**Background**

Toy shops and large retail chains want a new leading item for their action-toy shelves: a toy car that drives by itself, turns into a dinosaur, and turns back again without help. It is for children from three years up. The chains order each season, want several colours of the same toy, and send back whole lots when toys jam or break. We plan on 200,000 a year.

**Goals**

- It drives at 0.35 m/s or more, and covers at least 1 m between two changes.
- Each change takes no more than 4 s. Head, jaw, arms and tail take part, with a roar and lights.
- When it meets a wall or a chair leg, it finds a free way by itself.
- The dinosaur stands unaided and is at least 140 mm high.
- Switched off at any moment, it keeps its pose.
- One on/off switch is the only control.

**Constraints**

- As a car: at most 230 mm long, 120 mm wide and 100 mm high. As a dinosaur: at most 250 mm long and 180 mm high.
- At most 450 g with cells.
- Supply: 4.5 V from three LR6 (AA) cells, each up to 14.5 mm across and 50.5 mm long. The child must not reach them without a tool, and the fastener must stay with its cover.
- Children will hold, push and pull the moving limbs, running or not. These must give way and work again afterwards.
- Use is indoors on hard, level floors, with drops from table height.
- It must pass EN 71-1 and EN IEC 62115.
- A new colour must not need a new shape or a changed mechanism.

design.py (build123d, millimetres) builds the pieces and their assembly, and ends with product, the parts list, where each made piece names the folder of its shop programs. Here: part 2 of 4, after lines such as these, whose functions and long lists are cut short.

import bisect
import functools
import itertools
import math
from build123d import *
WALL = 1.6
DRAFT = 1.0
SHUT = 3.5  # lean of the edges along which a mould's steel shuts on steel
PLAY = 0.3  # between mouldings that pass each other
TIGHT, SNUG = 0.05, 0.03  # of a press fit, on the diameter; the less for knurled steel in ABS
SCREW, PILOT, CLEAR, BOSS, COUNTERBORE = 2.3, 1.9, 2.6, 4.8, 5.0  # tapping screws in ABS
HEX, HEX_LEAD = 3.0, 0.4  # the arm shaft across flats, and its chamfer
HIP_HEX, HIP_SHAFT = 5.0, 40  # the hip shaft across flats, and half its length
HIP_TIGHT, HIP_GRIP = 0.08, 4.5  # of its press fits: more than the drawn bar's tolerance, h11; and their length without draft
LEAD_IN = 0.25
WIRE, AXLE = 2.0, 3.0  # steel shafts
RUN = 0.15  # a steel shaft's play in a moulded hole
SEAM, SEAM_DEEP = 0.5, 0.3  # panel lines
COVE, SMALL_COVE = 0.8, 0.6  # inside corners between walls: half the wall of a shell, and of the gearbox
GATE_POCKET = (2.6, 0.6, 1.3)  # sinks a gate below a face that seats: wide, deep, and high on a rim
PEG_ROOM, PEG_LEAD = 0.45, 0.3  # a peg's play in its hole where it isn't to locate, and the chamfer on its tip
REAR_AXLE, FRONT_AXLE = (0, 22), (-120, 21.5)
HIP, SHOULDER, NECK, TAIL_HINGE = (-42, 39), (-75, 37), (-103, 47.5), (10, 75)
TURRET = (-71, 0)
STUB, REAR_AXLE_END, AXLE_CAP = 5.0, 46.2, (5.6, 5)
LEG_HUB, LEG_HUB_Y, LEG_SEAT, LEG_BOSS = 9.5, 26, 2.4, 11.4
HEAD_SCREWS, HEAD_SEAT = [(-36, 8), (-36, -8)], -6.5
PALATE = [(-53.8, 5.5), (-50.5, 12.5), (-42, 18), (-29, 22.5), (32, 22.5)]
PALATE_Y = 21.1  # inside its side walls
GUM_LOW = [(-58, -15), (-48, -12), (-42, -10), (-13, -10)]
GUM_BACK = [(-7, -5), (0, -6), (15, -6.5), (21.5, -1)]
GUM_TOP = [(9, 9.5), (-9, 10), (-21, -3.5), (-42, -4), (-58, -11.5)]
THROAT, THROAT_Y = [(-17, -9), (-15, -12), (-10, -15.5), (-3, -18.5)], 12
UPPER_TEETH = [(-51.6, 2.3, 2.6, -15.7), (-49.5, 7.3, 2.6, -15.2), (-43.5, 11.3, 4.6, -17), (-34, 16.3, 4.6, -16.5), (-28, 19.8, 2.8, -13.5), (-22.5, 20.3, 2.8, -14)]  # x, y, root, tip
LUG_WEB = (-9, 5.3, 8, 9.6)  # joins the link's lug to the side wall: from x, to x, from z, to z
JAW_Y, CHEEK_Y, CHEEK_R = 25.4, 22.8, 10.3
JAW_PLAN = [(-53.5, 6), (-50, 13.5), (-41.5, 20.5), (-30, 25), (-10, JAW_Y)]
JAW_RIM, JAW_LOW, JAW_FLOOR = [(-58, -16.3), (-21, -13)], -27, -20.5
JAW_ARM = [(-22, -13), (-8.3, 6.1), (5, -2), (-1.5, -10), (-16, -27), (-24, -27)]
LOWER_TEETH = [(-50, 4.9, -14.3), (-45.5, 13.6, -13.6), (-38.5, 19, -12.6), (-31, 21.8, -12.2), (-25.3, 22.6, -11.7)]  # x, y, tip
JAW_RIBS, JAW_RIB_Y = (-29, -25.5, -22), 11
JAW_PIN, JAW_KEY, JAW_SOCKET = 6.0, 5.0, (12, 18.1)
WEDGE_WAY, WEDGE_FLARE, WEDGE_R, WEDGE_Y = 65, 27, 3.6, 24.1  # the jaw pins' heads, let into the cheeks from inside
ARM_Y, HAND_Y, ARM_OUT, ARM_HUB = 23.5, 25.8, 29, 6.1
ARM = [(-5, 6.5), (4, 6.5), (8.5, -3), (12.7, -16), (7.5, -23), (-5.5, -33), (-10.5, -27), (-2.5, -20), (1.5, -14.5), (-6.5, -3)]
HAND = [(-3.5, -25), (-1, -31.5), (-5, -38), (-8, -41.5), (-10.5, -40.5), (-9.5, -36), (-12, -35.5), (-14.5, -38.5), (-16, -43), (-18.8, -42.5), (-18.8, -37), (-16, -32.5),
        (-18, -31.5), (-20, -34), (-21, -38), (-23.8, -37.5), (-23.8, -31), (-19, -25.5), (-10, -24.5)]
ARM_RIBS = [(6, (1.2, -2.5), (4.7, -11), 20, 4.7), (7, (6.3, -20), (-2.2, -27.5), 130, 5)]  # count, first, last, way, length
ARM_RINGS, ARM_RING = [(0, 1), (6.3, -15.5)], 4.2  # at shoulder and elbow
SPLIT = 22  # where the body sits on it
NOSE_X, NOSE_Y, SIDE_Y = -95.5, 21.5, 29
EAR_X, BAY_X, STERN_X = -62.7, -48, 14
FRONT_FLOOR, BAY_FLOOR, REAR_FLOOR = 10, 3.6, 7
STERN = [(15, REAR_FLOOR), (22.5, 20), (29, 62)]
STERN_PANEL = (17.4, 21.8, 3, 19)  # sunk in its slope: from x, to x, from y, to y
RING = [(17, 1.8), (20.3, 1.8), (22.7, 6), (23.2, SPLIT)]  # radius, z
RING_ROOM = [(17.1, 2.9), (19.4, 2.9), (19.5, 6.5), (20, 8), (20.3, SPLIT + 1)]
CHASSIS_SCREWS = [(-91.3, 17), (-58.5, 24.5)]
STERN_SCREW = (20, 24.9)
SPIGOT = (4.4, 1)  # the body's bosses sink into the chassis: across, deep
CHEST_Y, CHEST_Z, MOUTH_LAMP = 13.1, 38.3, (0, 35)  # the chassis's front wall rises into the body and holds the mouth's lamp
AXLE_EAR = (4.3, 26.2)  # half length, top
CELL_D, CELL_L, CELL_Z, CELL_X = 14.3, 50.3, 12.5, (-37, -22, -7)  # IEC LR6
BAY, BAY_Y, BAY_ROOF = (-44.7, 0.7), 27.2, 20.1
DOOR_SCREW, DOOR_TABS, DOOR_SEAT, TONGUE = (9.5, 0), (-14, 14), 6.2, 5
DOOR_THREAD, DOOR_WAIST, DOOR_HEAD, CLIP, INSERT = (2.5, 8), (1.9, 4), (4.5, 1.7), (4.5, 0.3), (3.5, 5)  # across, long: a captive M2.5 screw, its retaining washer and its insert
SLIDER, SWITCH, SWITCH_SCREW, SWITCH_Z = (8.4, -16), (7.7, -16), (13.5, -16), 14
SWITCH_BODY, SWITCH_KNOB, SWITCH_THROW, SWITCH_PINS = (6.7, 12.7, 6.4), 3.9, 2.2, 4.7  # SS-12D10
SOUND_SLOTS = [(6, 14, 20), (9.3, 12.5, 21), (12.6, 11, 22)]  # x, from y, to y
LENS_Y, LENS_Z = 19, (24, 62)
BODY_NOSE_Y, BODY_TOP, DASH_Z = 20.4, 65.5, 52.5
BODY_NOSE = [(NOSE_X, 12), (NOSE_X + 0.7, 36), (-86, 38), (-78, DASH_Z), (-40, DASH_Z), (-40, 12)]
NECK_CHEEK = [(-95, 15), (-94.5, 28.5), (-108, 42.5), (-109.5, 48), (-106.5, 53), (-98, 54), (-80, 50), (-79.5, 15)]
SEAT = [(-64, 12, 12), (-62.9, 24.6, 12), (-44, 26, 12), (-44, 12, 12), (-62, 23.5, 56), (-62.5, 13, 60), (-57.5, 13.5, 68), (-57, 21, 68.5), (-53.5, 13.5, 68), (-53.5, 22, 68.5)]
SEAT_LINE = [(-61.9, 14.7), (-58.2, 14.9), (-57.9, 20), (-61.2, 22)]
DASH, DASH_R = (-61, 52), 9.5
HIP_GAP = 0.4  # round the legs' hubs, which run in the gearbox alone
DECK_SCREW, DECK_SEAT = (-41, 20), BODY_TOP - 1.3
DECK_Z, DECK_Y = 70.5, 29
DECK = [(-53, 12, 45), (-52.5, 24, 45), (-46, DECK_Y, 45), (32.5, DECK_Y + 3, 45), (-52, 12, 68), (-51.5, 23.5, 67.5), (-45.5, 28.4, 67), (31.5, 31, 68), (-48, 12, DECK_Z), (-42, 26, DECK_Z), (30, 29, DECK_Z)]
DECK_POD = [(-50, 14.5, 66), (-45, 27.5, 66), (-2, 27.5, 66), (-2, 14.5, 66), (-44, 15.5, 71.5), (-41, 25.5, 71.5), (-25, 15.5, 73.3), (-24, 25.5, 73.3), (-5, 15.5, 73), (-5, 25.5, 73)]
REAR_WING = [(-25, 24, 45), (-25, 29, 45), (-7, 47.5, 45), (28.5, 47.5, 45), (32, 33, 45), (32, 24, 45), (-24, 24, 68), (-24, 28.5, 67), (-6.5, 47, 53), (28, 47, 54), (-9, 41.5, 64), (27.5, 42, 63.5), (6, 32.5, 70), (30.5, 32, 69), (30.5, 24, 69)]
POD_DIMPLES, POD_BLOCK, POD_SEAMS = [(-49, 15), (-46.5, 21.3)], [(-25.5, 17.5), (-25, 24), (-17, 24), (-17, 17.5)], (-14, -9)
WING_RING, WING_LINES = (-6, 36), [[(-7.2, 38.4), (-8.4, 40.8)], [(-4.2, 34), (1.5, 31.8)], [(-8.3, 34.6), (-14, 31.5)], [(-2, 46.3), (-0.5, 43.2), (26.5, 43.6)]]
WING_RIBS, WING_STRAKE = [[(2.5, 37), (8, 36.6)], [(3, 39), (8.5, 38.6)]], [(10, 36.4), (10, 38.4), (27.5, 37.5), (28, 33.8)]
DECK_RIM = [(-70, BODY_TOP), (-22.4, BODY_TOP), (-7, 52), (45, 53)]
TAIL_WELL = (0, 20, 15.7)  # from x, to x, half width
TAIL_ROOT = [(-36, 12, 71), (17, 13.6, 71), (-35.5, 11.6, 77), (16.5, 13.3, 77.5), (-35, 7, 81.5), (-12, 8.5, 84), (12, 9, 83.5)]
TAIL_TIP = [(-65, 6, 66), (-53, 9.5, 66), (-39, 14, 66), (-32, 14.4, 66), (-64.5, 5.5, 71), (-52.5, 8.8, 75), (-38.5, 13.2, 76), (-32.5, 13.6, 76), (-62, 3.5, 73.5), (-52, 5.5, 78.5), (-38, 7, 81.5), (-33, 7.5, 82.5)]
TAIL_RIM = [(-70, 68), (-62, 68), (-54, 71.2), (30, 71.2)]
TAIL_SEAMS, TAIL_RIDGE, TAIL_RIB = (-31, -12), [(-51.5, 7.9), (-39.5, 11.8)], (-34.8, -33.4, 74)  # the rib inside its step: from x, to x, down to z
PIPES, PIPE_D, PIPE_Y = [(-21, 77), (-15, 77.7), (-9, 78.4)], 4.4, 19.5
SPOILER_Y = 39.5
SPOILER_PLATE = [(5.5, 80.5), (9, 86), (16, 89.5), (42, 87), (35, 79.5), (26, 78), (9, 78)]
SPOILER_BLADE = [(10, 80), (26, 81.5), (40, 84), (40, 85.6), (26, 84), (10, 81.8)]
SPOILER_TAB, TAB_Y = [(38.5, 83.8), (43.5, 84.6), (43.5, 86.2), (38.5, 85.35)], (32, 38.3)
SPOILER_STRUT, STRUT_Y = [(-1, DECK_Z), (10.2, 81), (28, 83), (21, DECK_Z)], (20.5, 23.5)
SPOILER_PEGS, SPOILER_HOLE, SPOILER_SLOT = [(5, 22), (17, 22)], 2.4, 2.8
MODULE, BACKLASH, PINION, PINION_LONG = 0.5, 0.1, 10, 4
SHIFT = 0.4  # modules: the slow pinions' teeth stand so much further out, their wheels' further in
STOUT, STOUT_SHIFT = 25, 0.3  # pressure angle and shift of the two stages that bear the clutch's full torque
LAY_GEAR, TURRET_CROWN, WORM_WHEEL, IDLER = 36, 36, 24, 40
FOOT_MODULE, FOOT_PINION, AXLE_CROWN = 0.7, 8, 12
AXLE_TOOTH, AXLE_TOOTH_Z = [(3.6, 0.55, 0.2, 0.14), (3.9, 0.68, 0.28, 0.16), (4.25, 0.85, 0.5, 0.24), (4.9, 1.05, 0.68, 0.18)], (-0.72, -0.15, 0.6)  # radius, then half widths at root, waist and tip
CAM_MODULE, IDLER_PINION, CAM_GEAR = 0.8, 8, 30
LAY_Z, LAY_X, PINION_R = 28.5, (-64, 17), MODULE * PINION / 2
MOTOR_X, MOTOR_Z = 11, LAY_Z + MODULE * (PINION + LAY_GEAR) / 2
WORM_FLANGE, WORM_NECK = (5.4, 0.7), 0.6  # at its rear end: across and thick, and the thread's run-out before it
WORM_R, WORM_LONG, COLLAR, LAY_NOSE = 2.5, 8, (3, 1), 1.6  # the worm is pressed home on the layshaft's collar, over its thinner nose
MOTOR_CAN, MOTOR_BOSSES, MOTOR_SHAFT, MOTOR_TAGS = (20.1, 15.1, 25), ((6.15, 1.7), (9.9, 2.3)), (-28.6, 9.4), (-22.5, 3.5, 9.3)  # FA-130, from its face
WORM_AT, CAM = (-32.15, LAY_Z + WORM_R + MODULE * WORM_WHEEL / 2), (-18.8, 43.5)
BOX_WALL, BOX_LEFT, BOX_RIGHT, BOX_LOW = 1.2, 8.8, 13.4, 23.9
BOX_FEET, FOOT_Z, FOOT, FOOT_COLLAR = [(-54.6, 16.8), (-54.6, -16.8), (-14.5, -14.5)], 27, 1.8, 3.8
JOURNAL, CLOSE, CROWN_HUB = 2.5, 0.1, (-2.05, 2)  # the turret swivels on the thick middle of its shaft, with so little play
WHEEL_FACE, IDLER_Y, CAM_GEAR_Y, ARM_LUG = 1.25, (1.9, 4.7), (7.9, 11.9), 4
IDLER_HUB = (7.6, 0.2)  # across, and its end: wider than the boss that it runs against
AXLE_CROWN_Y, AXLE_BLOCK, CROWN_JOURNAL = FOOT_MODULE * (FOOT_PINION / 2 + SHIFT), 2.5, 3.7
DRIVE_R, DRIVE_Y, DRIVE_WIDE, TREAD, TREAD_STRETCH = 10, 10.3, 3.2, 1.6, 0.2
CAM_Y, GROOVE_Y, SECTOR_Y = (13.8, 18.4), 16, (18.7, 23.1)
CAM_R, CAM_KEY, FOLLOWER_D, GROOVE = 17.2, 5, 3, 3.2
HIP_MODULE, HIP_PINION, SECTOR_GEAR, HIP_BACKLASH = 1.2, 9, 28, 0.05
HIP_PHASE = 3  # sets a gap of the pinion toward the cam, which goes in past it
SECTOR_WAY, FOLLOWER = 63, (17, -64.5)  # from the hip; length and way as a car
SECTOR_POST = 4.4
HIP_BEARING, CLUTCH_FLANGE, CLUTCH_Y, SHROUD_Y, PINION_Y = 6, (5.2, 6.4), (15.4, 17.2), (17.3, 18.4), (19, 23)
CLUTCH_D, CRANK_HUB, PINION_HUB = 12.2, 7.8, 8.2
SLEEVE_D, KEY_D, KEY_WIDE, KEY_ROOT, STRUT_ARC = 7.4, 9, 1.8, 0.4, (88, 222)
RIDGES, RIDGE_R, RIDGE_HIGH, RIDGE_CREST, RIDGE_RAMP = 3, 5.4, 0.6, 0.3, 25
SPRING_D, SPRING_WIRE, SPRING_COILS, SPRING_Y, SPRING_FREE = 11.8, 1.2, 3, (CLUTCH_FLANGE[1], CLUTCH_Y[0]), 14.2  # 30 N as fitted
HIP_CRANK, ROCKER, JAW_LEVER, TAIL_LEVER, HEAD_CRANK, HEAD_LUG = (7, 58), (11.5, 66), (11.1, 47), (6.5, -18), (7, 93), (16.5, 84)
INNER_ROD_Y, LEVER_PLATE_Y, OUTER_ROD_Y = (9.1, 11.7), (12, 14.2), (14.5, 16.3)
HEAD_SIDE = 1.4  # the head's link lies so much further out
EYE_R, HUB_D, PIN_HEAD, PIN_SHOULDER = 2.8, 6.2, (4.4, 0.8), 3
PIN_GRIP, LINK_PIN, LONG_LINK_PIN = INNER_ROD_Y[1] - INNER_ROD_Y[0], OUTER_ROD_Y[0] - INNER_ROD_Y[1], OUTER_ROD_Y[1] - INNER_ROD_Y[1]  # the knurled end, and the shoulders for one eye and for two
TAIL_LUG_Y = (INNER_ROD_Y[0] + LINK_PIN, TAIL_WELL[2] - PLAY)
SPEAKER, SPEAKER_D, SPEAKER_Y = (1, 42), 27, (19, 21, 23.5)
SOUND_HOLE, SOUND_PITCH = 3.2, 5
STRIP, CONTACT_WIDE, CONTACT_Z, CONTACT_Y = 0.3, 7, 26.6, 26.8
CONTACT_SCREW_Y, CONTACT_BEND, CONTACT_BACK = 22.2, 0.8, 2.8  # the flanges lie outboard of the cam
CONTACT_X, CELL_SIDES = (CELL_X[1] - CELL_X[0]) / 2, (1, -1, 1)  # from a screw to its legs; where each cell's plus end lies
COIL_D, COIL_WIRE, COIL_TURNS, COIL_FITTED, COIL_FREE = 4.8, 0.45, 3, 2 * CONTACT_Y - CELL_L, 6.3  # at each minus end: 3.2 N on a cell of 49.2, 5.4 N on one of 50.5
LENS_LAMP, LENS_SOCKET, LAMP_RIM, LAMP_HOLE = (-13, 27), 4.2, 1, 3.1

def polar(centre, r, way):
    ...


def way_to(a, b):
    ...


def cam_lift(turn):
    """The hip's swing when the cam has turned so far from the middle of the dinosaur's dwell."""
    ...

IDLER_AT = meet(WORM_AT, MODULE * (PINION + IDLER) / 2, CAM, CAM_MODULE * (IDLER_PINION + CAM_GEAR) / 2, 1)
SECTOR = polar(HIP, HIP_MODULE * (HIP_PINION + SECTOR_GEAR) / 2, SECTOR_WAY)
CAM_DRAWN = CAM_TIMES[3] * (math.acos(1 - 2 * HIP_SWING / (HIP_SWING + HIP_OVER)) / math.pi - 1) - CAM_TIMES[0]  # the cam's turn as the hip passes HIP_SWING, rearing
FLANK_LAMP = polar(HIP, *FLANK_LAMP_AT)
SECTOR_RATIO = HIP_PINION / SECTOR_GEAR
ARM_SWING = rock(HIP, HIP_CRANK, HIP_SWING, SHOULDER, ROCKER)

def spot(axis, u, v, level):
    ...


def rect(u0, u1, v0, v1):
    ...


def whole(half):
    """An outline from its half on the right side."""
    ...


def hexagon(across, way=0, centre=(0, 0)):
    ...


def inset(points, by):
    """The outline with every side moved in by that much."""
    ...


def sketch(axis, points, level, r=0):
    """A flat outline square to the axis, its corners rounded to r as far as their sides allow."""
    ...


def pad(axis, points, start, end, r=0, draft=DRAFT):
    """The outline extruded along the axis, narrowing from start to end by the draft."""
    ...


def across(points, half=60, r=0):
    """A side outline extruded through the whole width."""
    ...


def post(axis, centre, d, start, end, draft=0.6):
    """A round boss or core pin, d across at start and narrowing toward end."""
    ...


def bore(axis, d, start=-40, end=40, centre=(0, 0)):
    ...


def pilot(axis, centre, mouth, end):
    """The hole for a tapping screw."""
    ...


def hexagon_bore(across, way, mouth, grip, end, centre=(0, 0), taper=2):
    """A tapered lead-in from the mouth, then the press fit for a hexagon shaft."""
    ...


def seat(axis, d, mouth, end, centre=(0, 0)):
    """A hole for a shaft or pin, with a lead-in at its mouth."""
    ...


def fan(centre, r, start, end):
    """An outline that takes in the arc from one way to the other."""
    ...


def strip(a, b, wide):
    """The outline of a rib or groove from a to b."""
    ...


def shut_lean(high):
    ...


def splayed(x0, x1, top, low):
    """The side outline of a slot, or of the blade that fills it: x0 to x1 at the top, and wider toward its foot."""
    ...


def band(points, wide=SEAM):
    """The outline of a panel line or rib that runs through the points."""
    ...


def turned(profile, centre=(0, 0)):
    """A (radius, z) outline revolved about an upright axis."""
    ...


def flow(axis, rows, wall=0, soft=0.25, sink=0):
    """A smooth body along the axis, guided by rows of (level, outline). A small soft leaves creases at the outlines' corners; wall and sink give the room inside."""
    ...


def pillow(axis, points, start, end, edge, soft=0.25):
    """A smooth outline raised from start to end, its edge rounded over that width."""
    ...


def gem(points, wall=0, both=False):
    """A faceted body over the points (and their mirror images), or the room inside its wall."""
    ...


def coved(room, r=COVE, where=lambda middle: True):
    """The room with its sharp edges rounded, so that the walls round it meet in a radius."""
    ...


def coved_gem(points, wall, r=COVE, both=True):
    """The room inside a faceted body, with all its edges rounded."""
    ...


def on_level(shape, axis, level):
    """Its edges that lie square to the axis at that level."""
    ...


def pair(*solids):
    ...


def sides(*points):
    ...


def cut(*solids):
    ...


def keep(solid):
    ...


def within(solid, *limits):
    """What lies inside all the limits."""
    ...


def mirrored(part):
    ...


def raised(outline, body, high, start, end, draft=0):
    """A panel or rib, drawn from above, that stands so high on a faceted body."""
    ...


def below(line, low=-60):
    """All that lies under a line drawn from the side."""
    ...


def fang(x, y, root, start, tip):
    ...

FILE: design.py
def make_palate():
    """The clear frame of the head: gums, upper teeth, throat, the ears on the neck pivot and the lug for the head link."""
    floor, side_outline = [(x, z + 1.5) for x, z in GUM_LOW], across([*GUM_LOW, *GUM_BACK, *GUM_TOP])
    lug, lug_y = polar((0, 0), *HEAD_LUG), [y + HEAD_SIDE for y in LEVER_PLATE_Y]
    with BuildPart() as palate:
        add(pad("z", whole(PALATE), 10, -16, r=6, draft=0.6))
        keep(side_outline)
        room = pad("z", inset(whole(PALATE), PALATE[-1][1] - PALATE_Y - 0.1), 11, -16, r=5, draft=0.6)
        cut(within(room, across([(-70, floor[0][1]), *floor, (floor[-1][0], -20), (40, -20), (40, 20), (-70, 20)])))
        add(within(across([*THROAT, (-5.5, -7), (-17, -7)]), pad("z", rect(-30, 0, -THROAT_Y, THROAT_Y), -6, -20)))
        cut(within(across([*((x + 1.1, z + 1.2) for x, z in THROAT), (2, -19), (2, 0), (THROAT[0][0] + 1.1, 0)]), pad("z", rect(-30, 5, 1.4 - THROAT_Y, THROAT_Y - 1.4), 1, -20)))
        add([fang(x, side * y, root, -9.3 if x > -47 else -12, tip) for x, y, root, tip in UPPER_TEETH for side in (1, -1)])
        blade = [(-33, -9), (-19, 5), (lug[0] - 3, lug[1] + 3), (lug[0] + 2, lug[1] + 3.2), (lug[0] + 3.3, lug[1] + 1), LUG_WEB[1:3], (-6.5, LUG_WEB[2]), (-8.5, 4.5), (GUM_LOW[-1][0], -9)]
        add(within(pad("y", blade, 10, 20, draft=0), pad("z", rect(-40, 10, lug_y[0] - 0.2, lug_y[1] + 0.2), -10, 20, draft=0.6)))
        add([pad("y", rect(*LUG_WEB), lug_y[0] + 0.5, PALATE_Y + 0.6, draft=0), within(pad("z", rect(-20, 20, PALATE_Y - 0.25, PALATE_Y + 0.6), LUG_WEB[2], -8, draft=0.55), across(splayed(*LUG_WEB[:3], -8)), side_outline)])
        add([post("z", p, COUNTERBORE + 2.4, -9, -5) for p in HEAD_SCREWS])
        cut(*(post("z", p, COUNTERBORE, -11, HEAD_SEAT) for p in HEAD_SCREWS), *(post("z", p, CLEAR, -11, 0, draft=0) for p in HEAD_SCREWS))
        cut(post("y", (0, 0), JAW_PIN + 0.25, -30, 30, draft=0), seat("y", PIN_SHOULDER + RUN, lug_y[1], 10, lug))
    return palate.part


def jaw_body(wall, low):
    return flow("z", [(-9, whole(JAW_PLAN)), (-22, whole([(x + 0.9 * (x < -45), y - 0.4) for x, y in JAW_PLAN])), (low, whole([(x + 3 * (x < -45), y - (1.8 if x < -35 else 0.6)) for x, y in JAW_PLAN]))], wall, soft=0.14)


def between_cheeks():
    return pad("z", rect(-40, 30, -CHEEK_Y - 0.1, CHEEK_Y + 0.1), 12, -45, draft=0.55)


def chin_hollow(wall):
    return pad("z", inset(whole([*JAW_PLAN[:-1], (0, JAW_Y)]), 8.5 - wall), JAW_LOW - 0.1, JAW_FLOOR + wall, r=5 + wall, draft=20)


def wedge(way, start):
    """A round-nosed wedge on the neck pivot; it widens that way, and thickens by the draft."""
    apex = (-WEDGE_R / math.sin(math.radians(WEDGE_FLARE)), 0)
    plate = pad("y", [apex, *(polar(apex, 40, side * WEDGE_FLARE) for side in (-1, 1))], start, JAW_Y, r=WEDGE_R, draft=0)
    return plate.split(Plane((0, WEDGE_Y, 0), z_dir=polar((0, 0), 1, 90 + DRAFT)), Keep.BOTTOM).rotate(Axis.Y, -way)


def make_jaw():
    """A toothed tray with a hollow under the chin, hung from two round cheeks."""
    with BuildPart() as jaw:
        add(jaw_body(0, JAW_LOW))
        cut(coved(jaw_body(WALL, JAW_LOW + WALL) - chin_hollow(WALL), where=lambda p: p.Z < JAW_LOW + WALL + 0.1))
        cut(coved(chin_hollow(0), where=lambda p: p.Z > JAW_LOW), across([*JAW_RIM, (0, JAW_RIM[1][1]), (0, 0), (JAW_RIM[0][0], 0)]))
        cut(across([(-23.5, JAW_LOW - 1), (-17.5, -18.5), (-17.7, 0), (10, 0), (10, JAW_LOW - 1)]))
        add([within(fang(x, side * y, 3.2, JAW_LOW + 1, tip), jaw_body(0.4, JAW_LOW + 0.4)) for x, y, tip in LOWER_TEETH for side in (1, -1)])
        add([pad("z", rect(x - 0.6, x + 0.6, -JAW_RIB_Y, JAW_RIB_Y), JAW_FLOOR + WALL - 0.1, JAW_FLOOR + WALL + 0.5, draft=15) for x in JAW_RIBS])
        add(pair(*(plate - between_cheeks() for plate in (pad("y", JAW_ARM, 22, JAW_Y, draft=0), bore("y", 2 * CHEEK_R, 22, JAW_Y)))))
        cut(*pair(wedge(WEDGE_WAY, CHEEK_Y - 1)))
    return jaw.part


@functools.cache
def make_right_arm():
    """A ribbed arm with three claws, hollow on its inner side."""
    with BuildPart() as arm:
        add(pillow("y", ARM, ARM_Y, ARM_OUT, 2.6))
        add(pillow("y", HAND, HAND_Y, ARM_OUT - 0.25, 0.95, soft=0.22))
        cut(pillow("y", inset(ARM, 1.7), ARM_Y - 0.2, ARM_OUT - 2, 0.9))
        for count, first, last, way, long in ARM_RIBS:
            for k in range(count):
                middle = [a + (b - a) * k / (count - 1) for a, b in zip(first, last)]
                cut(pad("y", strip(polar(middle, -long / 2, way), polar(middle, long / 2, way), 0.9), ARM_OUT + 0.1, ARM_OUT - 0.45, draft=20))
        cut(*(post("y", p, ARM_RING, ARM_OUT + 0.1, ARM_OUT - SEAM_DEEP, draft=30) for p in ARM_RINGS))
        add(post("y", (0, 0), ARM_HUB, ARM_OUT - 1.5, BODY_NOSE_Y - 2))
        cut(*hexagon_bore(HEX - SNUG, HEAD_CRANK[1] + ARM_SWING, 18, 19.4, ARM_OUT - 2))
    return arm.part


def make_left_arm():
    return mirrored(make_right_arm())


def deck_bodies(wall):
    return [gem(DECK, wall, both=True), *pair(gem(DECK_POD, wall), gem(REAR_WING, wall))]


def make_deck():
    """The engine deck with its intakes, the rear wings and the tail's hinge lugs."""
    with BuildPart() as deck:
        add(deck_bodies(0))
        lug = [(TAIL_HINGE[0] - 3.9, DECK_Z - 5), (TAIL_HINGE[0] + 3.9, DECK_Z - 5), (TAIL_HINGE[0] + 2.8, TAIL_HINGE[1] + 3), (TAIL_HINGE[0] - 2.8, TAIL_HINGE[1] + 3)]
        add(pair(within(across(lug, r=2.5), pad("z", rect(0, 20, TAIL_WELL[2] + 0.05, STRUT_Y[0] - PLAY - 0.8), DECK_Z - 1, 80))))
        pod, wing = gem(DECK_POD), gem(REAR_WING)
        add(pair(raised(POD_BLOCK, pod, 0.8, DECK_Z + 1, 76), raised(WING_STRAKE, wing, 1.4, 63, 74), *(raised(band(rib, 1), wing, 0.7, 63, 74) for rib in WING_RIBS)))
        cut(*pair(*(pad("z", band([(x, 14), (x, 28)]), DECK_Z + 0.3, 76, draft=0) - gem(DECK_POD, SEAM_DEEP) for x in POD_SEAMS)))
        cut(*pair(*(pad("z", band(line), 54, 74, draft=0) - gem(REAR_WING, SEAM_DEEP) for line in WING_LINES)))
        cut(*pair(*(bore("z", 3.8, 66, 74, p).cut(gem(DECK, 0.5, both=True), gem(DECK_POD, 0.5)) for p in POD_DIMPLES)))
        cut(*deck_bodies(WALL))
        cut(*pair(pad("z", [(-40, 17.5), (-38.5, 24), (-27, 24), (-27, 17.5)], 75, 71.3, draft=8) - gem(DECK_POD, 0.7)))
        cut(*pair(post("z", WING_RING, 6, 72, 60, draft=2) - post("z", WING_RING, 3.4, 60, 72, draft=2) - gem(REAR_WING, 0.5)))
        add([post("z", p, BOSS + 0.4, DECK_Z - 0.1, BODY_TOP) for p in sides(DECK_SCREW)] + [post("z", p, BOSS + 0.4, DECK_Z - 1, STERN[-1][1]) for p in sides(STERN_SCREW)])
        cut(*(pilot("z", p, BODY_TOP - 0.1, DECK_Z + 0.2) for p in sides(DECK_SCREW)), *(pilot("z", p, STERN[-1][1] - 0.1, DECK_Z - 1.5) for p in sides(STERN_SCREW)))
        cut(below(DECK_RIM) - Compound([post("z", p, 7, 55, 70) for p in sides(STERN_SCREW)]), pad("z", rect(*TAIL_WELL[:2], -TAIL_WELL[2], TAIL_WELL[2]), 60, 80, draft=0))
        cut(pad("z", rect(-51, 1, -INNER_ROD_Y[1] - 0.4, 0.4 - INNER_ROD_Y[0]), 60, 80, draft=0))
        slotted, *holes = sides(*SPOILER_PEGS)
        cut(*(post("z", p, SPOILER_HOLE, 60, 80, draft=0) for p in holes), post("y", TAIL_HINGE, WIRE - SNUG, -30, 30, draft=0))
        with BuildSketch(Plane.XY.offset(60)):
            with Locations(slotted):
                SlotOverall(SPOILER_SLOT, SPOILER_HOLE, 90)
        extrude(amount=20, mode=Mode.SUBTRACT)
    return deck.part


def tail_bodies(wall, rounded=False):
    """Root and tip of the tail, or the room inside them."""
    root = [(x, y, z - 8 * (z < 72 and wall > 0)) for x, y, z in TAIL_ROOT]
    return [coved_gem(points, wall) if rounded else gem(points, wall, both=True) for points in (root, TAIL_TIP)]


def rod_notch():
    """Room for the rod, and for its pin to go in from inside the tail."""
    x, z = polar(TAIL_HINGE, *TAIL_LEVER)
    beside_lug = pad("z", rect(TAIL_HINGE[0] - 3.2, 40, -TAIL_LUG_Y[0] - 0.15, 20), 60, z + 3.3, draft=0.6)
    return within(beside_lug, pad("z", rect(0, x + 3.8, -20, LINK_PIN + PIN_GRIP + 1.3 - INNER_ROD_Y[0]), z + 3.3, 60, draft=-SHUT))


def make_tail():
    """The engine cover of the car: a stepped channel with three pipes a side."""
    pin = polar(TAIL_HINGE, *TAIL_LEVER)
    with BuildPart() as tail:
        add(tail_bodies(0))
        add(pair(*(post("y", p, PIPE_D, 6, PIPE_Y - 0.7 * k) for k, p in enumerate(PIPES))))
        tip = gem(TAIL_TIP, both=True)
        add([raised(whole([(-61, 1.2), (-52, 2), (-38, 2.5)]), tip, 0.7, 70, 90, draft=3), *pair(raised(band(TAIL_RIDGE, 1.3), tip, 0.9, 74, 82))])
        cut(*(pad("z", band([(x, -15), (x, 15)]), 72, 90, draft=0) - gem(TAIL_ROOT, SEAM_DEEP, both=True) for x in TAIL_SEAMS))
        cut(*tail_bodies(WALL, rounded=True), tail_bodies(WALL + 0.1, rounded=True)[0].moved(Pos(-2, 0, 0)))
        add(within(pad("z", rect(*TAIL_RIB[:2], -15, 15), 84, TAIL_RIB[2], draft=0.6), gem(TAIL_TIP, WALL / 2, both=True)))
        cut(below(TAIL_RIM))
        lug = [(TAIL_HINGE[0] - 1, 73.2), (pin[0] - 3.5, pin[1] - 1.5), (pin[0] - 1, pin[1] - 3), (pin[0] + 1.5, pin[1] - 2.5), (pin[0] + 2.6, pin[1] + 0.5), (pin[0] + 0.6, pin[1] + 2.8), (TAIL_HINGE[0], 76)]
        add([pad("y", lug, -TAIL_LUG_Y[0], -TAIL_LUG_Y[1]), *pair(post("y", TAIL_HINGE, 4.8, TAIL_LUG_Y[0] + 0.6, TAIL_LUG_Y[1]))])
        cut(rod_notch())
        cut(post("y", TAIL_HINGE, WIRE + RUN, -30, 30, draft=0), post("y", pin, WIRE - SNUG, -30, -5, draft=0))
    return tail.part


def make_spoiler():
    """Its front pegs locate it, one in a round hole and one in a slot; the rear pegs have room all round."""
    ends = DECK_Z + 1, DECK_Z - 3
    with BuildPart() as spoiler:
        add([across(SPOILER_BLADE, SPOILER_Y + 0.5), *pair(pad("y", SPOILER_TAB, *TAB_Y, draft=0))])
        cut(pad("z", whole([(0, 19), (19, 17), (24, 12)]), 70, 95, draft=0))
        add(pair(gem([(x, SPOILER_Y + 1 + side * (1 if k % 3 == 0 and k < 4 else 0.8), z) for k, (x, z) in enumerate(SPOILER_PLATE) for side in (1, -1)]), within(across(SPOILER_STRUT), pad("z", rect(-10, 40, *STRUT_Y), 84, DECK_Z - 1))))
        add([bore("z", SPOILER_HOLE - room, *ends, p) for peg, room in zip(SPOILER_PEGS, (TIGHT, PEG_ROOM)) for p in sides(peg)])
        chamfer(on_level(spoiler, Axis.Z, ends[1]).filter_by(GeomType.CIRCLE), PEG_LEAD)
    return spoiler.part


def stern_x(z):
    (x0, z0), (x1, z1) = STERN[1:]
    return x0 + (x1 - x0) * (z - z0) / (z1 - z0)


def seam_x(z):
    """The front edge of the chassis's stern, on which the body ends."""
    return STERN_X - shut_lean(STERN[-1][1] - z)


def contact_screws():
    """Where the four battery contacts are screwed down: plus terminal, two bridges, minus terminal."""
    return [((a + b) / 2, side * CONTACT_SCREW_Y) for a, b in zip(CELL_X, CELL_X[1:]) for side in (1, -1)]


def chassis_bodies(wall):
    """Nose, ears, bay and stern of the tray, or the room inside them."""
    tray = lambda x0, x1, y, floor: pad("z", inset(rect(x0, x1, -y, y), wall), SPLIT + bool(wall), floor + wall, r=3.5 - wall)
    side = [(BAY_X + 5, REAR_FLOOR + 1.4 * bool(wall)), (STERN[0][0], REAR_FLOOR + 1.4 * bool(wall)), STERN[1], (stern_x(70), 70), (BAY_X + 5, 70)]
    top = SIDE_Y + (70 - SPLIT) * math.tan(math.radians(DRAFT))
    stern = within(across(inset(side, wall)), pad("z", inset(rect(BAY_X, 50, -top, top), wall), 70, 0))
    return [tray(NOSE_X, EAR_X + 8, NOSE_Y, FRONT_FLOOR), tray(EAR_X, BAY_X + 10, SIDE_Y, FRONT_FLOOR), stern]


def tab_windows():
    """Over the ledges for the door's tabs; they widen toward the bay's roof."""
    ledge, top = BAY_FLOOR + 1.3, SPLIT + 1
    section = lambda y, z, back: sketch("z", rect(BAY[0] - back, BAY[0] - 0.05 + shut_lean(z - ledge), y - 3.1 - shut_lean(z - ledge), y + 3.1 + shut_lean(z - ledge)), z).outer_wire()
    return [Solid.make_loft([section(y, ledge, 2.1), section(y, top, 2.3)], ruled=True) for y in DOOR_TABS]


def stern_channel(wall):
    """The channel up the stern to a screw, with so much wall round it."""
    (x, y), half = STERN_SCREW, COUNTERBORE / 2 - 0.1 + wall
    return pad("z", rect(x - half, 50, y - half, y + half), STERN[-1][1] - WALL + wall, 0, r=half - 0.3, draft=-0.55)


def lens_notch():
    return pad("z", rect(20, 35, -LENS_Y, LENS_Y), LENS_Z[0], LENS_Z[1] + 1, draft=-0.6)


def chassis_holes(side):
    """A flank lamp's seat and a bearing of the rear axle."""
    return [bore("y", LAMP_HOLE, side * BAY_Y, side * 60, FLANK_LAMP), bore("y", AXLE + RUN, side * (BAY_Y - 1), side * SIDE_Y, REAR_AXLE) + seat("y", AXLE + RUN, side * (SIDE_Y - 0.05), side * BAY_Y, REAR_AXLE)
            + bore("y", AXLE + RUN + 2 * LEAD_IN, side * (SIDE_Y - 0.05), side * 60, REAR_AXLE)]


def slot_blade(x0, x1, top, y0, y1, low):
    """An upright of the chassis that fills one of the body's slots; its ends lean with the slot down to the split."""
    foot = shut_lean(top - SPLIT) + 0.2
    return within(across(splayed(x0, x1, top, low)), pad("z", rect(x0 - foot, x1 + foot, y0, y1), low, top, draft=0.55))

def make_chassis():
    """The black tray: turret ring, battery bay, switch well, sound slots and the tall stern."""
    roof, floor, hip_half = BAY_ROOF + 1.5, REAR_FLOOR + 1.4, LEG_HUB / 2 + HIP_GAP
    bay = [(BAY[0] - 1.6, BAY_FLOOR), (BAY[0] - 1.75, FRONT_FLOOR + WALL), (BAY[0] - 1.4, roof), (-3.5, roof), (BAY[1] + 1.4, 17), (BAY[1] + 1.6, REAR_FLOOR), (BAY[1] + 1.55, BAY_FLOOR)]
    bay_box = within(across(bay), pad("z", rect(-60, 10, -SIDE_Y, SIDE_Y), SPLIT, 0))
    with BuildPart() as chassis:
        add([*chassis_bodies(0), turned([(0, RING[0][1]), *RING[1:], (0, SPLIT)], TURRET)])
        ring_room = turned([(0, 0), (RING[0][0] + 0.1, 0), (RING[0][0], RING_ROOM[0][1]), *RING_ROOM[1:], (0, SPLIT + 1)], TURRET)
        cut(*(coved(room - bay_box, where=lambda p: p.Z < BAY_ROOF - 2) for room in chassis_bodies(WALL)), ring_room.fillet(COVE, on_level(ring_room, Axis.Z, RING_ROOM[1][1]).sort_by(SortBy.LENGTH)[-1:]))
        add([bay_box, *(pad("z", rect(BAY[0] - 3.7, BAY[0], y - 4.7, y + 4.7), FRONT_FLOOR + 1, BAY_FLOOR) for y in DOOR_TABS)])
        cell_room = within(across([(BAY[0] - 0.3, 0), (BAY[0], BAY_ROOF), (-4.1, BAY_ROOF), (BAY[1] - 0.1, 16.3), (BAY[1] + 0.2, 0)]), pad("z", rect(-60, 10, -BAY_Y - 0.2, BAY_Y + 0.2), 0, 22, draft=0.6))
        cut(coved(cell_room, where=lambda p: p.Z > 1))
        cut(across([(-100, SPLIT), (seam_x(SPLIT), SPLIT), (STERN_X, STERN[-1][1]), (40, STERN[-1][1]), (40, 80), (-100, 80)]))
        cells = [bore("y", CELL_D + 0.5, centre=(x, CELL_Z)) for x in CELL_X]
        add([pad("z", rect(BAY[0] - 0.8, -3.4, y - 0.7, y + 0.7), BAY_ROOF + 1, CELL_Z + 4).cut(*cells) for y in (-6, 6)])
        cut(*(pad("z", rect(x - CONTACT_WIDE / 2 - 0.4, x + CONTACT_WIDE / 2 + 0.4, y * (CONTACT_Y - (1 if y == plus else COIL_FREE + PLAY)), y * BAY_Y), 18, 23, draft=0) for x, plus in zip(CELL_X, CELL_SIDES) for y in (1, -1)))
        cut(*tab_windows())
        wide, long = (size / 2 + 0.1 for size in SWITCH_BODY[:2])
        nest = lambda x, y: rect(SWITCH[0] - x, SWITCH[0] + x, SWITCH[1] - y, SWITCH[1] + y)
        add(pad("z", nest(wide + 1.25, long + 1.4), SWITCH_Z + 2.8, floor + 1, draft=-0.6))
        cut(pad("z", nest(wide, long), SWITCH_Z, 20, draft=-0.6), pad("z", nest(wide - 0.04, long - 1), floor + WALL, 20, draft=-0.6))
        cut(pad("z", rect(BAY[1] - 1, 17, -5.6, 5.6), 0, floor, draft=0.6), pad("z", rect(SLIDER[0] - 3.8, SLIDER[0] + 3.8, SLIDER[1] - 6, SLIDER[1] + 6), 6, floor, r=1.5))
        cut(pad("z", rect(SLIDER[0] - 1.9, SLIDER[0] + 1.9, SLIDER[1] - 3 - SWITCH_THROW / 2, SLIDER[1] + 3 + SWITCH_THROW / 2), 5, 12, draft=0))
        cut(*(pad("z", rect(x - 0.7, x + 0.7, y0, y1), 5, 12, r=0.6, draft=0) for x, y0, y1 in SOUND_SLOTS))
        add([post("z", p, COUNTERBORE + 2.7, SPLIT, FRONT_FLOOR + 1, draft=-0.6) for p in sides(*CHASSIS_SCREWS)] + pair(within(stern_channel(1.4), chassis_bodies(WALL / 2)[-1])))
        cut(*(post("z", p, COUNTERBORE, SPLIT - SPIGOT[1] - WALL, 0, draft=-0.6) for p in sides(*CHASSIS_SCREWS)), *pair(stern_channel(0)), *(bore("z", CLEAR, 0, 70, p) for p in sides(*CHASSIS_SCREWS, STERN_SCREW)))
        cut(*(seat("z", SPIGOT[0] + RUN, SPLIT, SPLIT - SPIGOT[1], p) for p in sides(*CHASSIS_SCREWS)))
        bosses = [(p, FRONT_FLOOR + 1 if p[0] < BAY_X else roof - 0.5, FOOT_Z) for p in BOX_FEET] + [(p, roof - 0.5, CONTACT_Z) for p in contact_screws()]
        bosses += [(SWITCH_SCREW, floor + 1.1, SWITCH_Z + SWITCH_BODY[2] - 0.1)]
        add([post("z", p, BOSS - 0.3, top, low, draft=-0.55) for p, low, top in bosses] + [post("z", p, FOOT_COLLAR, FOOT_Z, FOOT_Z + FOOT - 0.1) for p in BOX_FEET])
        cut(*(pilot("z", p, top + FOOT * (p in BOX_FEET) + 0.1, top - (5 if p in BOX_FEET else 6.5)) for p, _, top in bosses))
        add(post("z", DOOR_SCREW, 2 * INSERT[0], floor + 0.6, 16.4))
        cut(bore("z", CLIP[0] + 0.7, floor - 1, floor + CLIP[1], DOOR_SCREW), bore("z", INSERT[0] - TIGHT, floor, floor + CLIP[1] + INSERT[1] + 1, DOOR_SCREW))
        half = ARM_HUB / 2
        add(pair(slot_blade(SHOULDER[0] - half, SHOULDER[0] + half, SHOULDER[1] - 2, RING_ROOM[2][0], BODY_NOSE_Y + 0.8, RING_ROOM[2][1] - 0.3) - bore("y", ARM_HUB + 0.2, centre=SHOULDER)))
        upright = lambda x0, x1, top: slot_blade(x0, x1, top, SIDE_Y - WALL, SIDE_Y - 0.05, SPLIT - 0.4)
        add(pair(upright(HIP[0] - hip_half, FLANK_LAMP[0] + 3, FLANK_LAMP[1] + 2.9) - bore("y", 2 * hip_half, centre=HIP), upright(-AXLE_EAR[0], *AXLE_EAR)))
        add(within(pad("x", splayed(-CHEST_Y, CHEST_Y, CHEST_Z, SPLIT - 0.4), NOSE_X - 1, NOSE_X + 3, draft=0), pad("z", rect(NOSE_X + 0.15, NOSE_X + WALL, -20, 20), SPLIT - 0.4, CHEST_Z, draft=0.55)))
        cut(*chassis_holes(1), *chassis_holes(-1), bore("x", LAMP_HOLE, NOSE_X - 1, NOSE_X + 3, MOUTH_LAMP))
        cut(lens_notch(), *pair(within(pad("z", rect(*STERN_PANEL), 0, SPLIT, r=1, draft=0), below([(x, z + 2 * SEAM_DEEP) for x, z in STERN[:2]]))))
    return chassis.part


def make_door():
    """Two tabs hook in at the front; a raised tongue with two gussets takes the screw."""
    top, seat = BAY_FLOOR + 1.5, REAR_FLOOR + 1.4
    with BuildPart() as door:
        add(pad("z", rect(BAY[0] - 0.05, BAY[1] - 0.05, 0.1 - BAY_Y, BAY_Y - 0.1), BAY_FLOOR, top, r=0.8))
        add([pad("y", [(BAY[0] - 1.7, top - 0.1), (BAY[0] + 0.2, top - 0.1), (BAY[0] + 0.2, top - 0.5), (BAY[0] + 2, top - 0.5), (BAY[0] + 1.5, top + 1), (BAY[0] - 1.7, top + 1)], y - 2.8, y + 2.8, draft=0) for y in DOOR_TABS])
        add(across([(BAY[1] - 1, BAY_FLOOR), (4.2, BAY_FLOOR), (5, DOOR_SEAT), (13, DOOR_SEAT), (13, seat), (3.1, seat), (2.1, top), (BAY[1] - 1, top)], TONGUE))
        add(pair(within(across([(-4, top - 0.1), (3.5, top - 0.1), (3.5, seat - 0.1), (1.5, seat - 0.1)]), pad("z", rect(-10, 10, TONGUE - 1.5, TONGUE - 0.1), top - 0.2, seat))))
        cut(bore("z", DOOR_THREAD[0] + 0.2, 0, 12, DOOR_SCREW))
        cut(*(pad("z", rect(*r), BAY_FLOOR - 0.1, BAY_FLOOR + 0.25, draft=10) for r in ((-38, -11, -9, 9), (-8, -2, -4, 4), (-40, -32, 17, 23))))
    return door.part


def body_bodies(wall):
    """Nose and waist of the black body, or the room inside them; both run on below the split."""
    nose = within(across(inset(BODY_NOSE, wall)), pad("z", inset(rect(-110, -30, -BODY_NOSE_Y - 0.2, BODY_NOSE_Y + 0.2), wall), 10, 60))
    waist = gem([(EAR_X, 19, 12), (EAR_X + 0.2, 26, 12), (-58, SIDE_Y + 0.2, 12), (30, SIDE_Y + 0.2, 12), (EAR_X + 1, 19, DASH_Z), (-61.5, 24.5, 48), (-56, 28.4, 48), (-52, 12, BODY_TOP), (-50, 25, BODY_TOP), (-44, 27.9, BODY_TOP), (30, 27.9, BODY_TOP)], wall, both=True)
    return [nose, waist, *pair(gem(SEAT, wall))]


def hub_slots():
    """The body comes down over the hubs of arms and legs, the lamps and the rear axle's ears; blades on the chassis fill the slots."""
    (x, z), half = SHOULDER, ARM_HUB / 2 + 0.1
    slots = [bore("y", 2 * half, -60, 60, SHOULDER), across(splayed(x - half, x + half, z, 15))]
    (x, z), half, (lamp_x, lamp_z) = HIP, LEG_HUB / 2 + HIP_GAP, FLANK_LAMP
    slots += [bore("y", 2 * half, -60, 60, HIP), across([(x - half, z), (x + half, z), (lamp_x + 3.2, lamp_z + 3.2), (lamp_x + 3.2 + shut_lean(lamp_z + 3.2 - 15), 15), (x - half - shut_lean(z - 15), 15)])]
    chest = pad("z", rect(NOSE_X, -86, -CHEST_Y - 0.2, CHEST_Y + 0.2), CHEST_Z + 0.5, 15, draft=-SHUT)
    return [*slots, across(splayed(-AXLE_EAR[0] - 0.25, AXLE_EAR[0] + 0.25, AXLE_EAR[1] + 0.2, 15)), chest]


def sound_holes():
    return [bore("y", SOUND_HOLE, SIDE_Y - 3, 60, p) for p in (SPEAKER, *(polar(SPEAKER, SOUND_PITCH, 60 * k) for k in range(6)))]


def make_body():
    """The black cover over the works: neck, dashboard and seats."""
    with BuildPart() as body:
        add(body_bodies(0))
        add(within(post("y", DASH, 2 * DASH_R, -12, 12, draft=0), pad("z", rect(-80, -52, -9.5, 9.5), DASH_Z - 1, 70, draft=3)))
        add([within(post("y", DASH, 2 * DASH_R + 2.4, -12, 12, draft=0), pad("z", rect(-80, -54, y - 1.2, y + 1.2), DASH_Z - 1, 70, draft=2)) for y in (-6.5, 0, 6.5)])
        add(pair(*(pad("z", rect(-71, -63, y, y + 2.4), DASH_Z - 0.5, DASH_Z + 1.2, r=1, draft=15) for y in (11.5, 15.5))))
        add(pair(within(across(NECK_CHEEK, r=3), pad("z", rect(-120, -70, BODY_NOSE_Y - 2.1, BODY_NOSE_Y + 0.5), 14, 56, draft=0.55))))
        cut(*pair(pad("z", band(SEAT_LINE), 56, 70, draft=0) - gem(SEAT, SEAM_DEEP)))
        dash = within(post("y", DASH, 2 * (DASH_R - WALL), -12, 12, draft=0), pad("z", rect(-80, -50, -7.9, 7.9), DASH_Z - 3, 70, draft=3))
        cut(*(coved(room, where=lambda p: p.X < STERN_X and p.Z > 15) for room in (*body_bodies(WALL)[:2], dash)), *pair(coved_gem(SEAT, WALL, both=False)))
        cut(pad("z", rect(-86.5, -71.6, -17.6, 17.6), 30, 60, draft=0))
        nose, waist, *seats = body_bodies(WALL / 2)
        front, rear = CHASSIS_SCREWS
        add(pair(*(within(post("z", p, BOSS, SPLIT, 66, draft=-0.6), shell) for p, shell in ((front, nose), (rear, waist), (rear, seats[0])))))
        cut(across([(-120, SPLIT), (seam_x(SPLIT) - 0.1, SPLIT), (seam_x(70) - 0.1, 70), (50, 70), (50, 0), (-120, 0)]))
        add([bore("z", SPIGOT[0], SPLIT - SPIGOT[1], SPLIT, p) for p in sides(*CHASSIS_SCREWS)])
        cut(*(pilot("z", p, SPLIT - SPIGOT[1] - 0.1, SPLIT + 8) for p in sides(*CHASSIS_SCREWS)), *(post("z", p, CLEAR, 60, 70, draft=0) for p in sides(DECK_SCREW)))
        cut(*hub_slots(), post("y", NECK, JAW_PIN + 0.25, -40, 40, draft=0))
        cut(*sound_holes(), *(post("z", p, COUNTERBORE, BODY_TOP - 2, DECK_SEAT) for p in sides(DECK_SCREW)))
        cut(pad("z", rect(TAIL_WELL[0], 30, -TAIL_WELL[2], TAIL_WELL[2]), 60, 70, draft=0), pad("z", rect(-51, 1, -INNER_ROD_Y[1] - 0.4, 0.4 - INNER_ROD_Y[0]), 58, 70, draft=0))
    return body.part


def lens_place():
    lean = math.degrees(math.atan2(STERN[2][0] - STERN[1][0], STERN[2][1] - STERN[1][1]))
    return Pos(stern_x(LENS_Z[0]), 0, LENS_Z[0]) * Rot(0, lean, 0)


def make_lens():
    """The rear lamp: it slides down the stern's notch between a flange and two tabs, and a socket holds its LED."""
    high, back = LENS_Z[1] - LENS_Z[0], -WALL - 0.1
    tabs = (0.35 * high, 0.65 * high)
    with BuildPart() as lens:
        add([pad("x", rect(-LENS_Y - 1.7, LENS_Y + 1.7, 0.3, high - 1.5), 0.1, 1.4, r=1), pad("x", rect(0.1 - LENS_Y, LENS_Y - 0.1, 0.3, high), 0.1, back)])
        add(pair(pad("x", rect(LENS_Y - 1.5, LENS_Y + 1.7, *tabs), back, back - 1.2), pad("x", rect(LENS_Y - 1.5, LENS_Y - 0.15, *tabs), 0, back)))
        cut(pad("x", rect(1.5 - LENS_Y, LENS_Y - 1.5, 1.7, high - 3), back, -0.2), *pair(pad("x", rect(LENS_Y - 0.1, LENS_Y + 3, tabs[0] - 0.3, tabs[1] + 0.3), 2, 0)))
        add(post("x", LENS_LAMP, 5.6, 0, -LENS_SOCKET))
        cut(bore("x", LAMP_HOLE, -10, 0.1, LENS_LAMP))
    return lens.part


def teeth(axis, module, count, start, end, way=0, shift=0, angle=20, backlash=BACKLASH):
    """A spur gear with involute teeth, one of them pointing that way."""
    pitch, slant = module * count / 2, math.radians(angle)
    root, middle, tip = (pitch + module * step for step in (shift - 1.2, shift, min(shift + 0.95, 1.15)))
    base, thick = pitch * math.cos(slant), math.pi / 2 + 2 * shift * math.tan(slant) - backlash / module
    involute = lambda a: math.tan(a) - a
    half = lambda r: math.degrees(thick / count + involute(slant) - involute(math.acos(min(base / r, 1))))
    at = lambda r, side, k: spot(axis, *polar((0, 0), r, way + 360 * k / count + side * half(r)), start)
    edges = [e for k in range(count) for e in (
        Edge.make_three_point_arc(at(root, -1, k), at(middle, -1, k), at(tip, -1, k)), Edge.make_line(at(tip, -1, k), at(tip, 1, k)),
        Edge.make_three_point_arc(at(tip, 1, k), at(middle, 1, k), at(root, 1, k)), Edge.make_line(at(root, 1, k), at(root, -1, k + 1)))]
    return Solid.extrude(Face(Wire(edges)), spot(axis, 0, 0, end - start))


def make_pinion():
    """The motor's pinion, pressed on until its hub is flush with the shaft's end."""
    flush = MOTOR_X + MOTOR_SHAFT[1] - LAY_X[1] + PINION_LONG
    with BuildPart() as pinion:
        add([teeth("z", MODULE, PINION, 0, PINION_LONG), post("z", (0, 0), 3.75, PINION_LONG, flush)])
        cut(seat("z", WIRE - TIGHT, 0, flush))
    return pinion.part


def make_lay_pinion():
    with BuildPart() as pinion:
        add(teeth("z", MODULE, PINION, 0, PINION_LONG))
        cut(seat("z", LAY_NOSE - TIGHT, PINION_LONG, 0))
    return pinion.part


def make_foot_pinion():
    with BuildPart() as pinion:
        add(teeth("z", FOOT_MODULE, FOOT_PINION, 0, PINION_LONG, 180 / FOOT_PINION, SHIFT))
        cut(seat("z", WIRE - TIGHT, PINION_LONG, 0))
    return pinion.part


def make_lay_gear():
    """Pressed on flush with the layshaft's end."""
    with BuildPart() as gear:
        add([teeth("z", MODULE, LAY_GEAR, 0.7, 3.3, 180 / LAY_GEAR), bore("z", 4.6, 0, PINION_LONG)])
        cut(seat("z", WIRE - TIGHT, 0, PINION_LONG))
    return gear.part


def crown_tooth(rows, levels):
    """A crown gear's tooth along x; each row is a radius, then the half width at each level."""
    flanks = [(r, list(zip(halves, levels))) for r, *halves in rows]
    return Solid.make_loft([sketch("x", [*flank, *((-w, z) for w, z in reversed(flank))], r).outer_wire() for r, flank in flanks], ruled=True)


def make_turret_crown():
    """The middle of its teeth lies on z = 0."""
    pitch, root, tip = MODULE * TURRET_CROWN / 2, -1.25 * MODULE, 0.9 * MODULE
    with BuildPart() as gear:
        add([bore("z", 2 * (pitch + 0.8), root - 1.1, root), bore("z", 4.6, *CROWN_HUB)])
        with PolarLocations(0, TURRET_CROWN, start_angle=180 / TURRET_CROWN):
            add(crown_tooth([(r, MODULE, 0.2 * MODULE) for r in (pitch - 0.6, pitch + 0.7)], (root, tip)))
        cut(seat("z", WIRE - TIGHT, *CROWN_HUB))
    return gear.part


def make_axle_crown():
    """Its hub is the axle's left journal and butts on the wheel, which sets its depth in the mesh."""
    root, wheel = AXLE_TOOTH_Z[0], AXLE_CROWN_Y - DRIVE_Y
    with BuildPart() as gear:
        add([bore("z", 2 * AXLE_TOOTH[-1][0] + 0.1, root - 1.4, root), bore("z", 5.2, wheel + AXLE_BLOCK + RUN, root), bore("z", CROWN_JOURNAL, wheel, root)])
        with PolarLocations(0, AXLE_CROWN, start_angle=90):
            add(within(crown_tooth(AXLE_TOOTH, AXLE_TOOTH_Z), bore("z", 2 * AXLE_TOOTH[-1][0] + 0.1)))
        cut(seat("z", WIRE - TIGHT, root, wheel), post("z", (0, 0), 2 * AXLE_TOOTH[1][0] + 0.2, AXLE_TOOTH_Z[2], AXLE_TOOTH_Z[1], draft=25))
    return gear.part


def make_worm():
    """One right-hand start, thinned to run against straight teeth; it runs out in a neck before the flange."""
    lead, root, tip, slope = math.pi * MODULE, WORM_R - 1.2 * MODULE, WORM_R + 0.9 * MODULE, math.tan(math.radians(20))
    half = lambda r: lead / 4 + 0.08 + (r - WORM_R) * slope
    with BuildPart() as worm:
        Cylinder(tip, WORM_LONG)
        section = sketch("y", [(root, -half(root)), (tip + 0.1, -half(tip + 0.1)), (tip + 0.1, half(tip + 0.1)), (root, half(root))], 0)
        groove = Solid.sweep(section, Wire([Edge.make_helix(lead, lead, WORM_R)]), is_frenet=True)
        for k in range(-3, 4):
            cut(groove.moved(Pos(0, 0, (k - 0.5) * lead)))
        flange = WORM_LONG / 2 - WORM_FLANGE[1]
        cut(bore("z", 2 * tip + 1, flange - WORM_NECK, WORM_LONG) - bore("z", 2 * root - 0.1))
        add(bore("z", WORM_FLANGE[0], flange, WORM_LONG / 2))
        cut(seat("z", WIRE - TIGHT, WORM_LONG / 2, -WORM_LONG / 2))
    return worm.part


def make_worm_wheel():
    with BuildPart() as wheel:
        add([teeth("y", MODULE, WORM_WHEEL, -WHEEL_FACE, WHEEL_FACE, 270), teeth("y", MODULE, PINION, WHEEL_FACE, CAM_GEAR_Y[0] - 0.6, way_to(WORM_AT, IDLER_AT), SHIFT)])
        cut(bore("y", WIRE + RUN))
    return wheel.part


def make_axle_cap():
    """Pressed on flush with the axle's end."""
    with BuildPart() as cap:
        with BuildSketch():
            Circle(AXLE_CAP[0] / 2)
        extrude(amount=AXLE_CAP[1])
        cut(seat("z", AXLE - HIP_TIGHT, AXLE_CAP[1], 0))
    return cap.part


def coil(d, wire, length):
    with BuildPart() as spring:
        with BuildSketch():
            Circle(d / 2)
            Circle(d / 2 - wire, mode=Mode.SUBTRACT)
        extrude(amount=length)
    return spring.part


def make_spring():
    return coil(SPRING_D, SPRING_WIRE, SPRING_Y[1] - SPRING_Y[0])


def make_cell_spring():
    return coil(COIL_D, COIL_WIRE, COIL_FITTED)


def make_idler():
    with BuildPart() as gear:
        add([post("y", (0, 0), IDLER_HUB[0], IDLER_Y[0], IDLER_HUB[1]), teeth("y", MODULE, IDLER, *IDLER_Y, way_to(IDLER_AT, WORM_AT) + 180 / IDLER, -SHIFT)])
        add(teeth("y", CAM_MODULE, IDLER_PINION, IDLER_Y[1], CAM_GEAR_Y[1] + 0.1, way_to(IDLER_AT, CAM), STOUT_SHIFT, STOUT))
        cut(bore("y", WIRE + RUN))
    return gear.part


def make_cam_gear():
    """The last gear, with its thrust collar, its journal and the hexagon for the cam."""
    with BuildPart() as gear:
        add([post("y", (0, 0), 4, CAM_GEAR_Y[0], 0.2), teeth("y", CAM_MODULE, CAM_GEAR, *CAM_GEAR_Y, way_to(CAM, IDLER_AT) + 180 / CAM_GEAR, -STOUT_SHIFT, STOUT)])
        add([bore("y", HUB_D, CAM_GEAR_Y[1], CAM_Y[0]), pad("y", hexagon(CAM_KEY), *CAM_Y, draft=0)])
        cut(post("y", (0, 0), 17.5, CAM_GEAR_Y[1] + 0.1, CAM_GEAR_Y[0] + 2, draft=3) - bore("y", HUB_D))
        add(post("y", (0, 0), HUB_D + 1.6, CAM_GEAR_Y[0] + 1, BOX_RIGHT - BOX_WALL - CLOSE))
        cut(bore("y", WIRE + RUN), post("y", (0, 0), WIRE + RUN, CAM_GEAR_Y[0], 20, draft=-DRAFT))
    return gear.part


def cam_track(offset):
    """The wall of the groove that far outside the follower's path."""
    def centre(turn):
        x, z = polar(SECTOR, FOLLOWER[0], FOLLOWER[1] - cam_lift(turn) * SECTOR_RATIO)
        return complex(*polar((0, 0), math.dist(CAM, (x, z)), way_to(CAM, (x, z)) + CAM_DRAWN - turn))
    points = []
    for turn in range(0, 360, 5):
        along = centre(turn + 0.1) - centre(turn - 0.1)
        p = centre(turn) + offset * 1j * along / abs(along)
        points.append(spot("y", p.real, p.imag, GROOVE_Y))
    return Face(Wire([Edge.make_spline(points, periodic=True)]))


def make_cam():
    """A face cam: its groove drives the follower both ways, with a dwell in each form."""
    half = GROOVE / 2
    with BuildPart() as cam:
        add(Solid.extrude(cam_track(half + 2.2).moved(Pos(0, CAM_Y[0] - GROOVE_Y, 0)), (0, CAM_Y[1] - CAM_Y[0], 0)))
        keep(bore("y", 2 * CAM_R))
        extrude(cam_track(half), 4, dir=(0, 1, 0), mode=Mode.SUBTRACT)
        extrude(cam_track(-half), CAM_Y[1] - GROOVE_Y, dir=(0, 1, 0))
        cut(Solid.extrude(cam_track(-half - 2), (0, 4, 0)) - bore("y", 8.6), pad("y", hexagon(CAM_KEY - TIGHT), 0, 30, draft=0))
    return cam.part


def make_sector():
    """Carries the cam's follower and turns the hip pinion."""
    toward, pin, rim, boss = SECTOR_WAY + 180 - (HIP_PHASE - 180 / HIP_PINION) * SECTOR_RATIO, polar((0, 0), *FOLLOWER), HIP_MODULE * SECTOR_GEAR / 2, 4.7
    toothed = fan((0, 0), rim + 3, *(toward + pitches * 360 / SECTOR_GEAR for pitches in (-1.5, 3.5)))
    with BuildPart() as sector:
        add(within(teeth("y", HIP_MODULE, SECTOR_GEAR, *SECTOR_Y, toward, -STOUT_SHIFT, STOUT, HIP_BACKLASH), pad("y", toothed, 0, 30, draft=0)))
        cut(post("y", (0, 0), 2 * rim - 9, SECTOR_Y[1] + 0.1, SECTOR_Y[0] + 2.2, draft=3))
        add([post("y", (0, 0), SECTOR_POST + 3.2, *SECTOR_Y), bore("y", FOLLOWER_D, GROOVE_Y + 0.3, SECTOR_Y[0], pin), bore("y", boss, SECTOR_Y[0], SECTOR_Y[0] + 2.2, pin)])
        add(pad("y", [polar((0, 0), 3, FOLLOWER[1] + 90), polar(pin, boss / 2 - 0.1, FOLLOWER[1] + 90), pin, polar((0, 0), rim - 3, toward + 30), (0, 0)], SECTOR_Y[0], SECTOR_Y[0] + 2.2, draft=0))
        cut(seat("y", SECTOR_POST + RUN, *SECTOR_Y))
    return sector.part


def clutch_ridges(inner, deeper=0):
    """The ridges on the hip pinion's shroud, from that radius out; their flanks are helical. Each lies between two of the hub's keys."""
    half = lambda y: RIDGE_CREST / 2 + (y - SHROUD_Y[0] + RIDGE_HIGH) / math.tan(math.radians(RIDGE_RAMP))
    crest, foot = SHROUD_Y[0] - RIDGE_HIGH - deeper, SHROUD_Y[0] + 0.1
    section = lambda r: sketch("x", [(y, side * half(y) * r / RIDGE_R) for y, side in ((crest, -1), (crest, 1), (foot, 1), (foot, -1))], r).outer_wire()
    ridge = Solid.make_loft([section(inner), section(CLUTCH_D / 2 + 0.5)], ruled=True)
    return [ridge.rotate(Axis.Y, -HIP_CRANK[1] - 30 - 360 * k / RIDGES) for k in range(RIDGES)]


def make_hip_pinion():
    """Loose on the hip shaft's corners and backed by the right leg's hub; its own hub is the shaft's right journal."""
    with BuildPart() as pinion:
        add(teeth("y", HIP_MODULE, HIP_PINION, SHROUD_Y[1], PINION_Y[1], SECTOR_WAY + HIP_PHASE, STOUT_SHIFT, STOUT, HIP_BACKLASH))
        cut(bore("y", 30, 0, PINION_Y[0]) - bore("y", CLUTCH_D))
        add([bore("y", CLUTCH_D, *SHROUD_Y), bore("y", PINION_HUB, PINION_Y[1], LEG_HUB_Y)])
        add([within(ridge, bore("y", CLUTCH_D)) for ridge in clutch_ridges(KEY_D / 2 + 0.2)])
        cut(seat("y", HIP_HEX * 2 / math.sqrt(3) + CLOSE, SHROUD_Y[0], 30))
        wide, deep, _ = GATE_POCKET
        cut(pad("y", rect(-wide / 2, wide / 2, 0, PINION_HUB), LEG_HUB_Y, LEG_HUB_Y - deep, draft=SHUT))
    return pinion.part


def splines(start, end, play=0, draft=0):
    """A sleeve with a key over each corner of the hip shaft; the keys' roots are rounded."""
    outlines = []
    for level in (start, end):
        less = abs(level - start) * math.tan(math.radians(draft))
        with BuildSketch(Plane.XZ.offset(-level)) as section:
            Circle(SLEEVE_D / 2 + play - less)
            with PolarLocations(0, 3, HIP_CRANK[1], 180):
                Rectangle(KEY_D + 2 * (play - less), KEY_WIDE + play - 2 * less)
            fillet(section.vertices().sort_by_distance((0, 0, 0))[:12], KEY_ROOT)
        outlines.append(section.sketch.face().outer_wire())
    return Solid.make_loft(outlines, ruled=True)
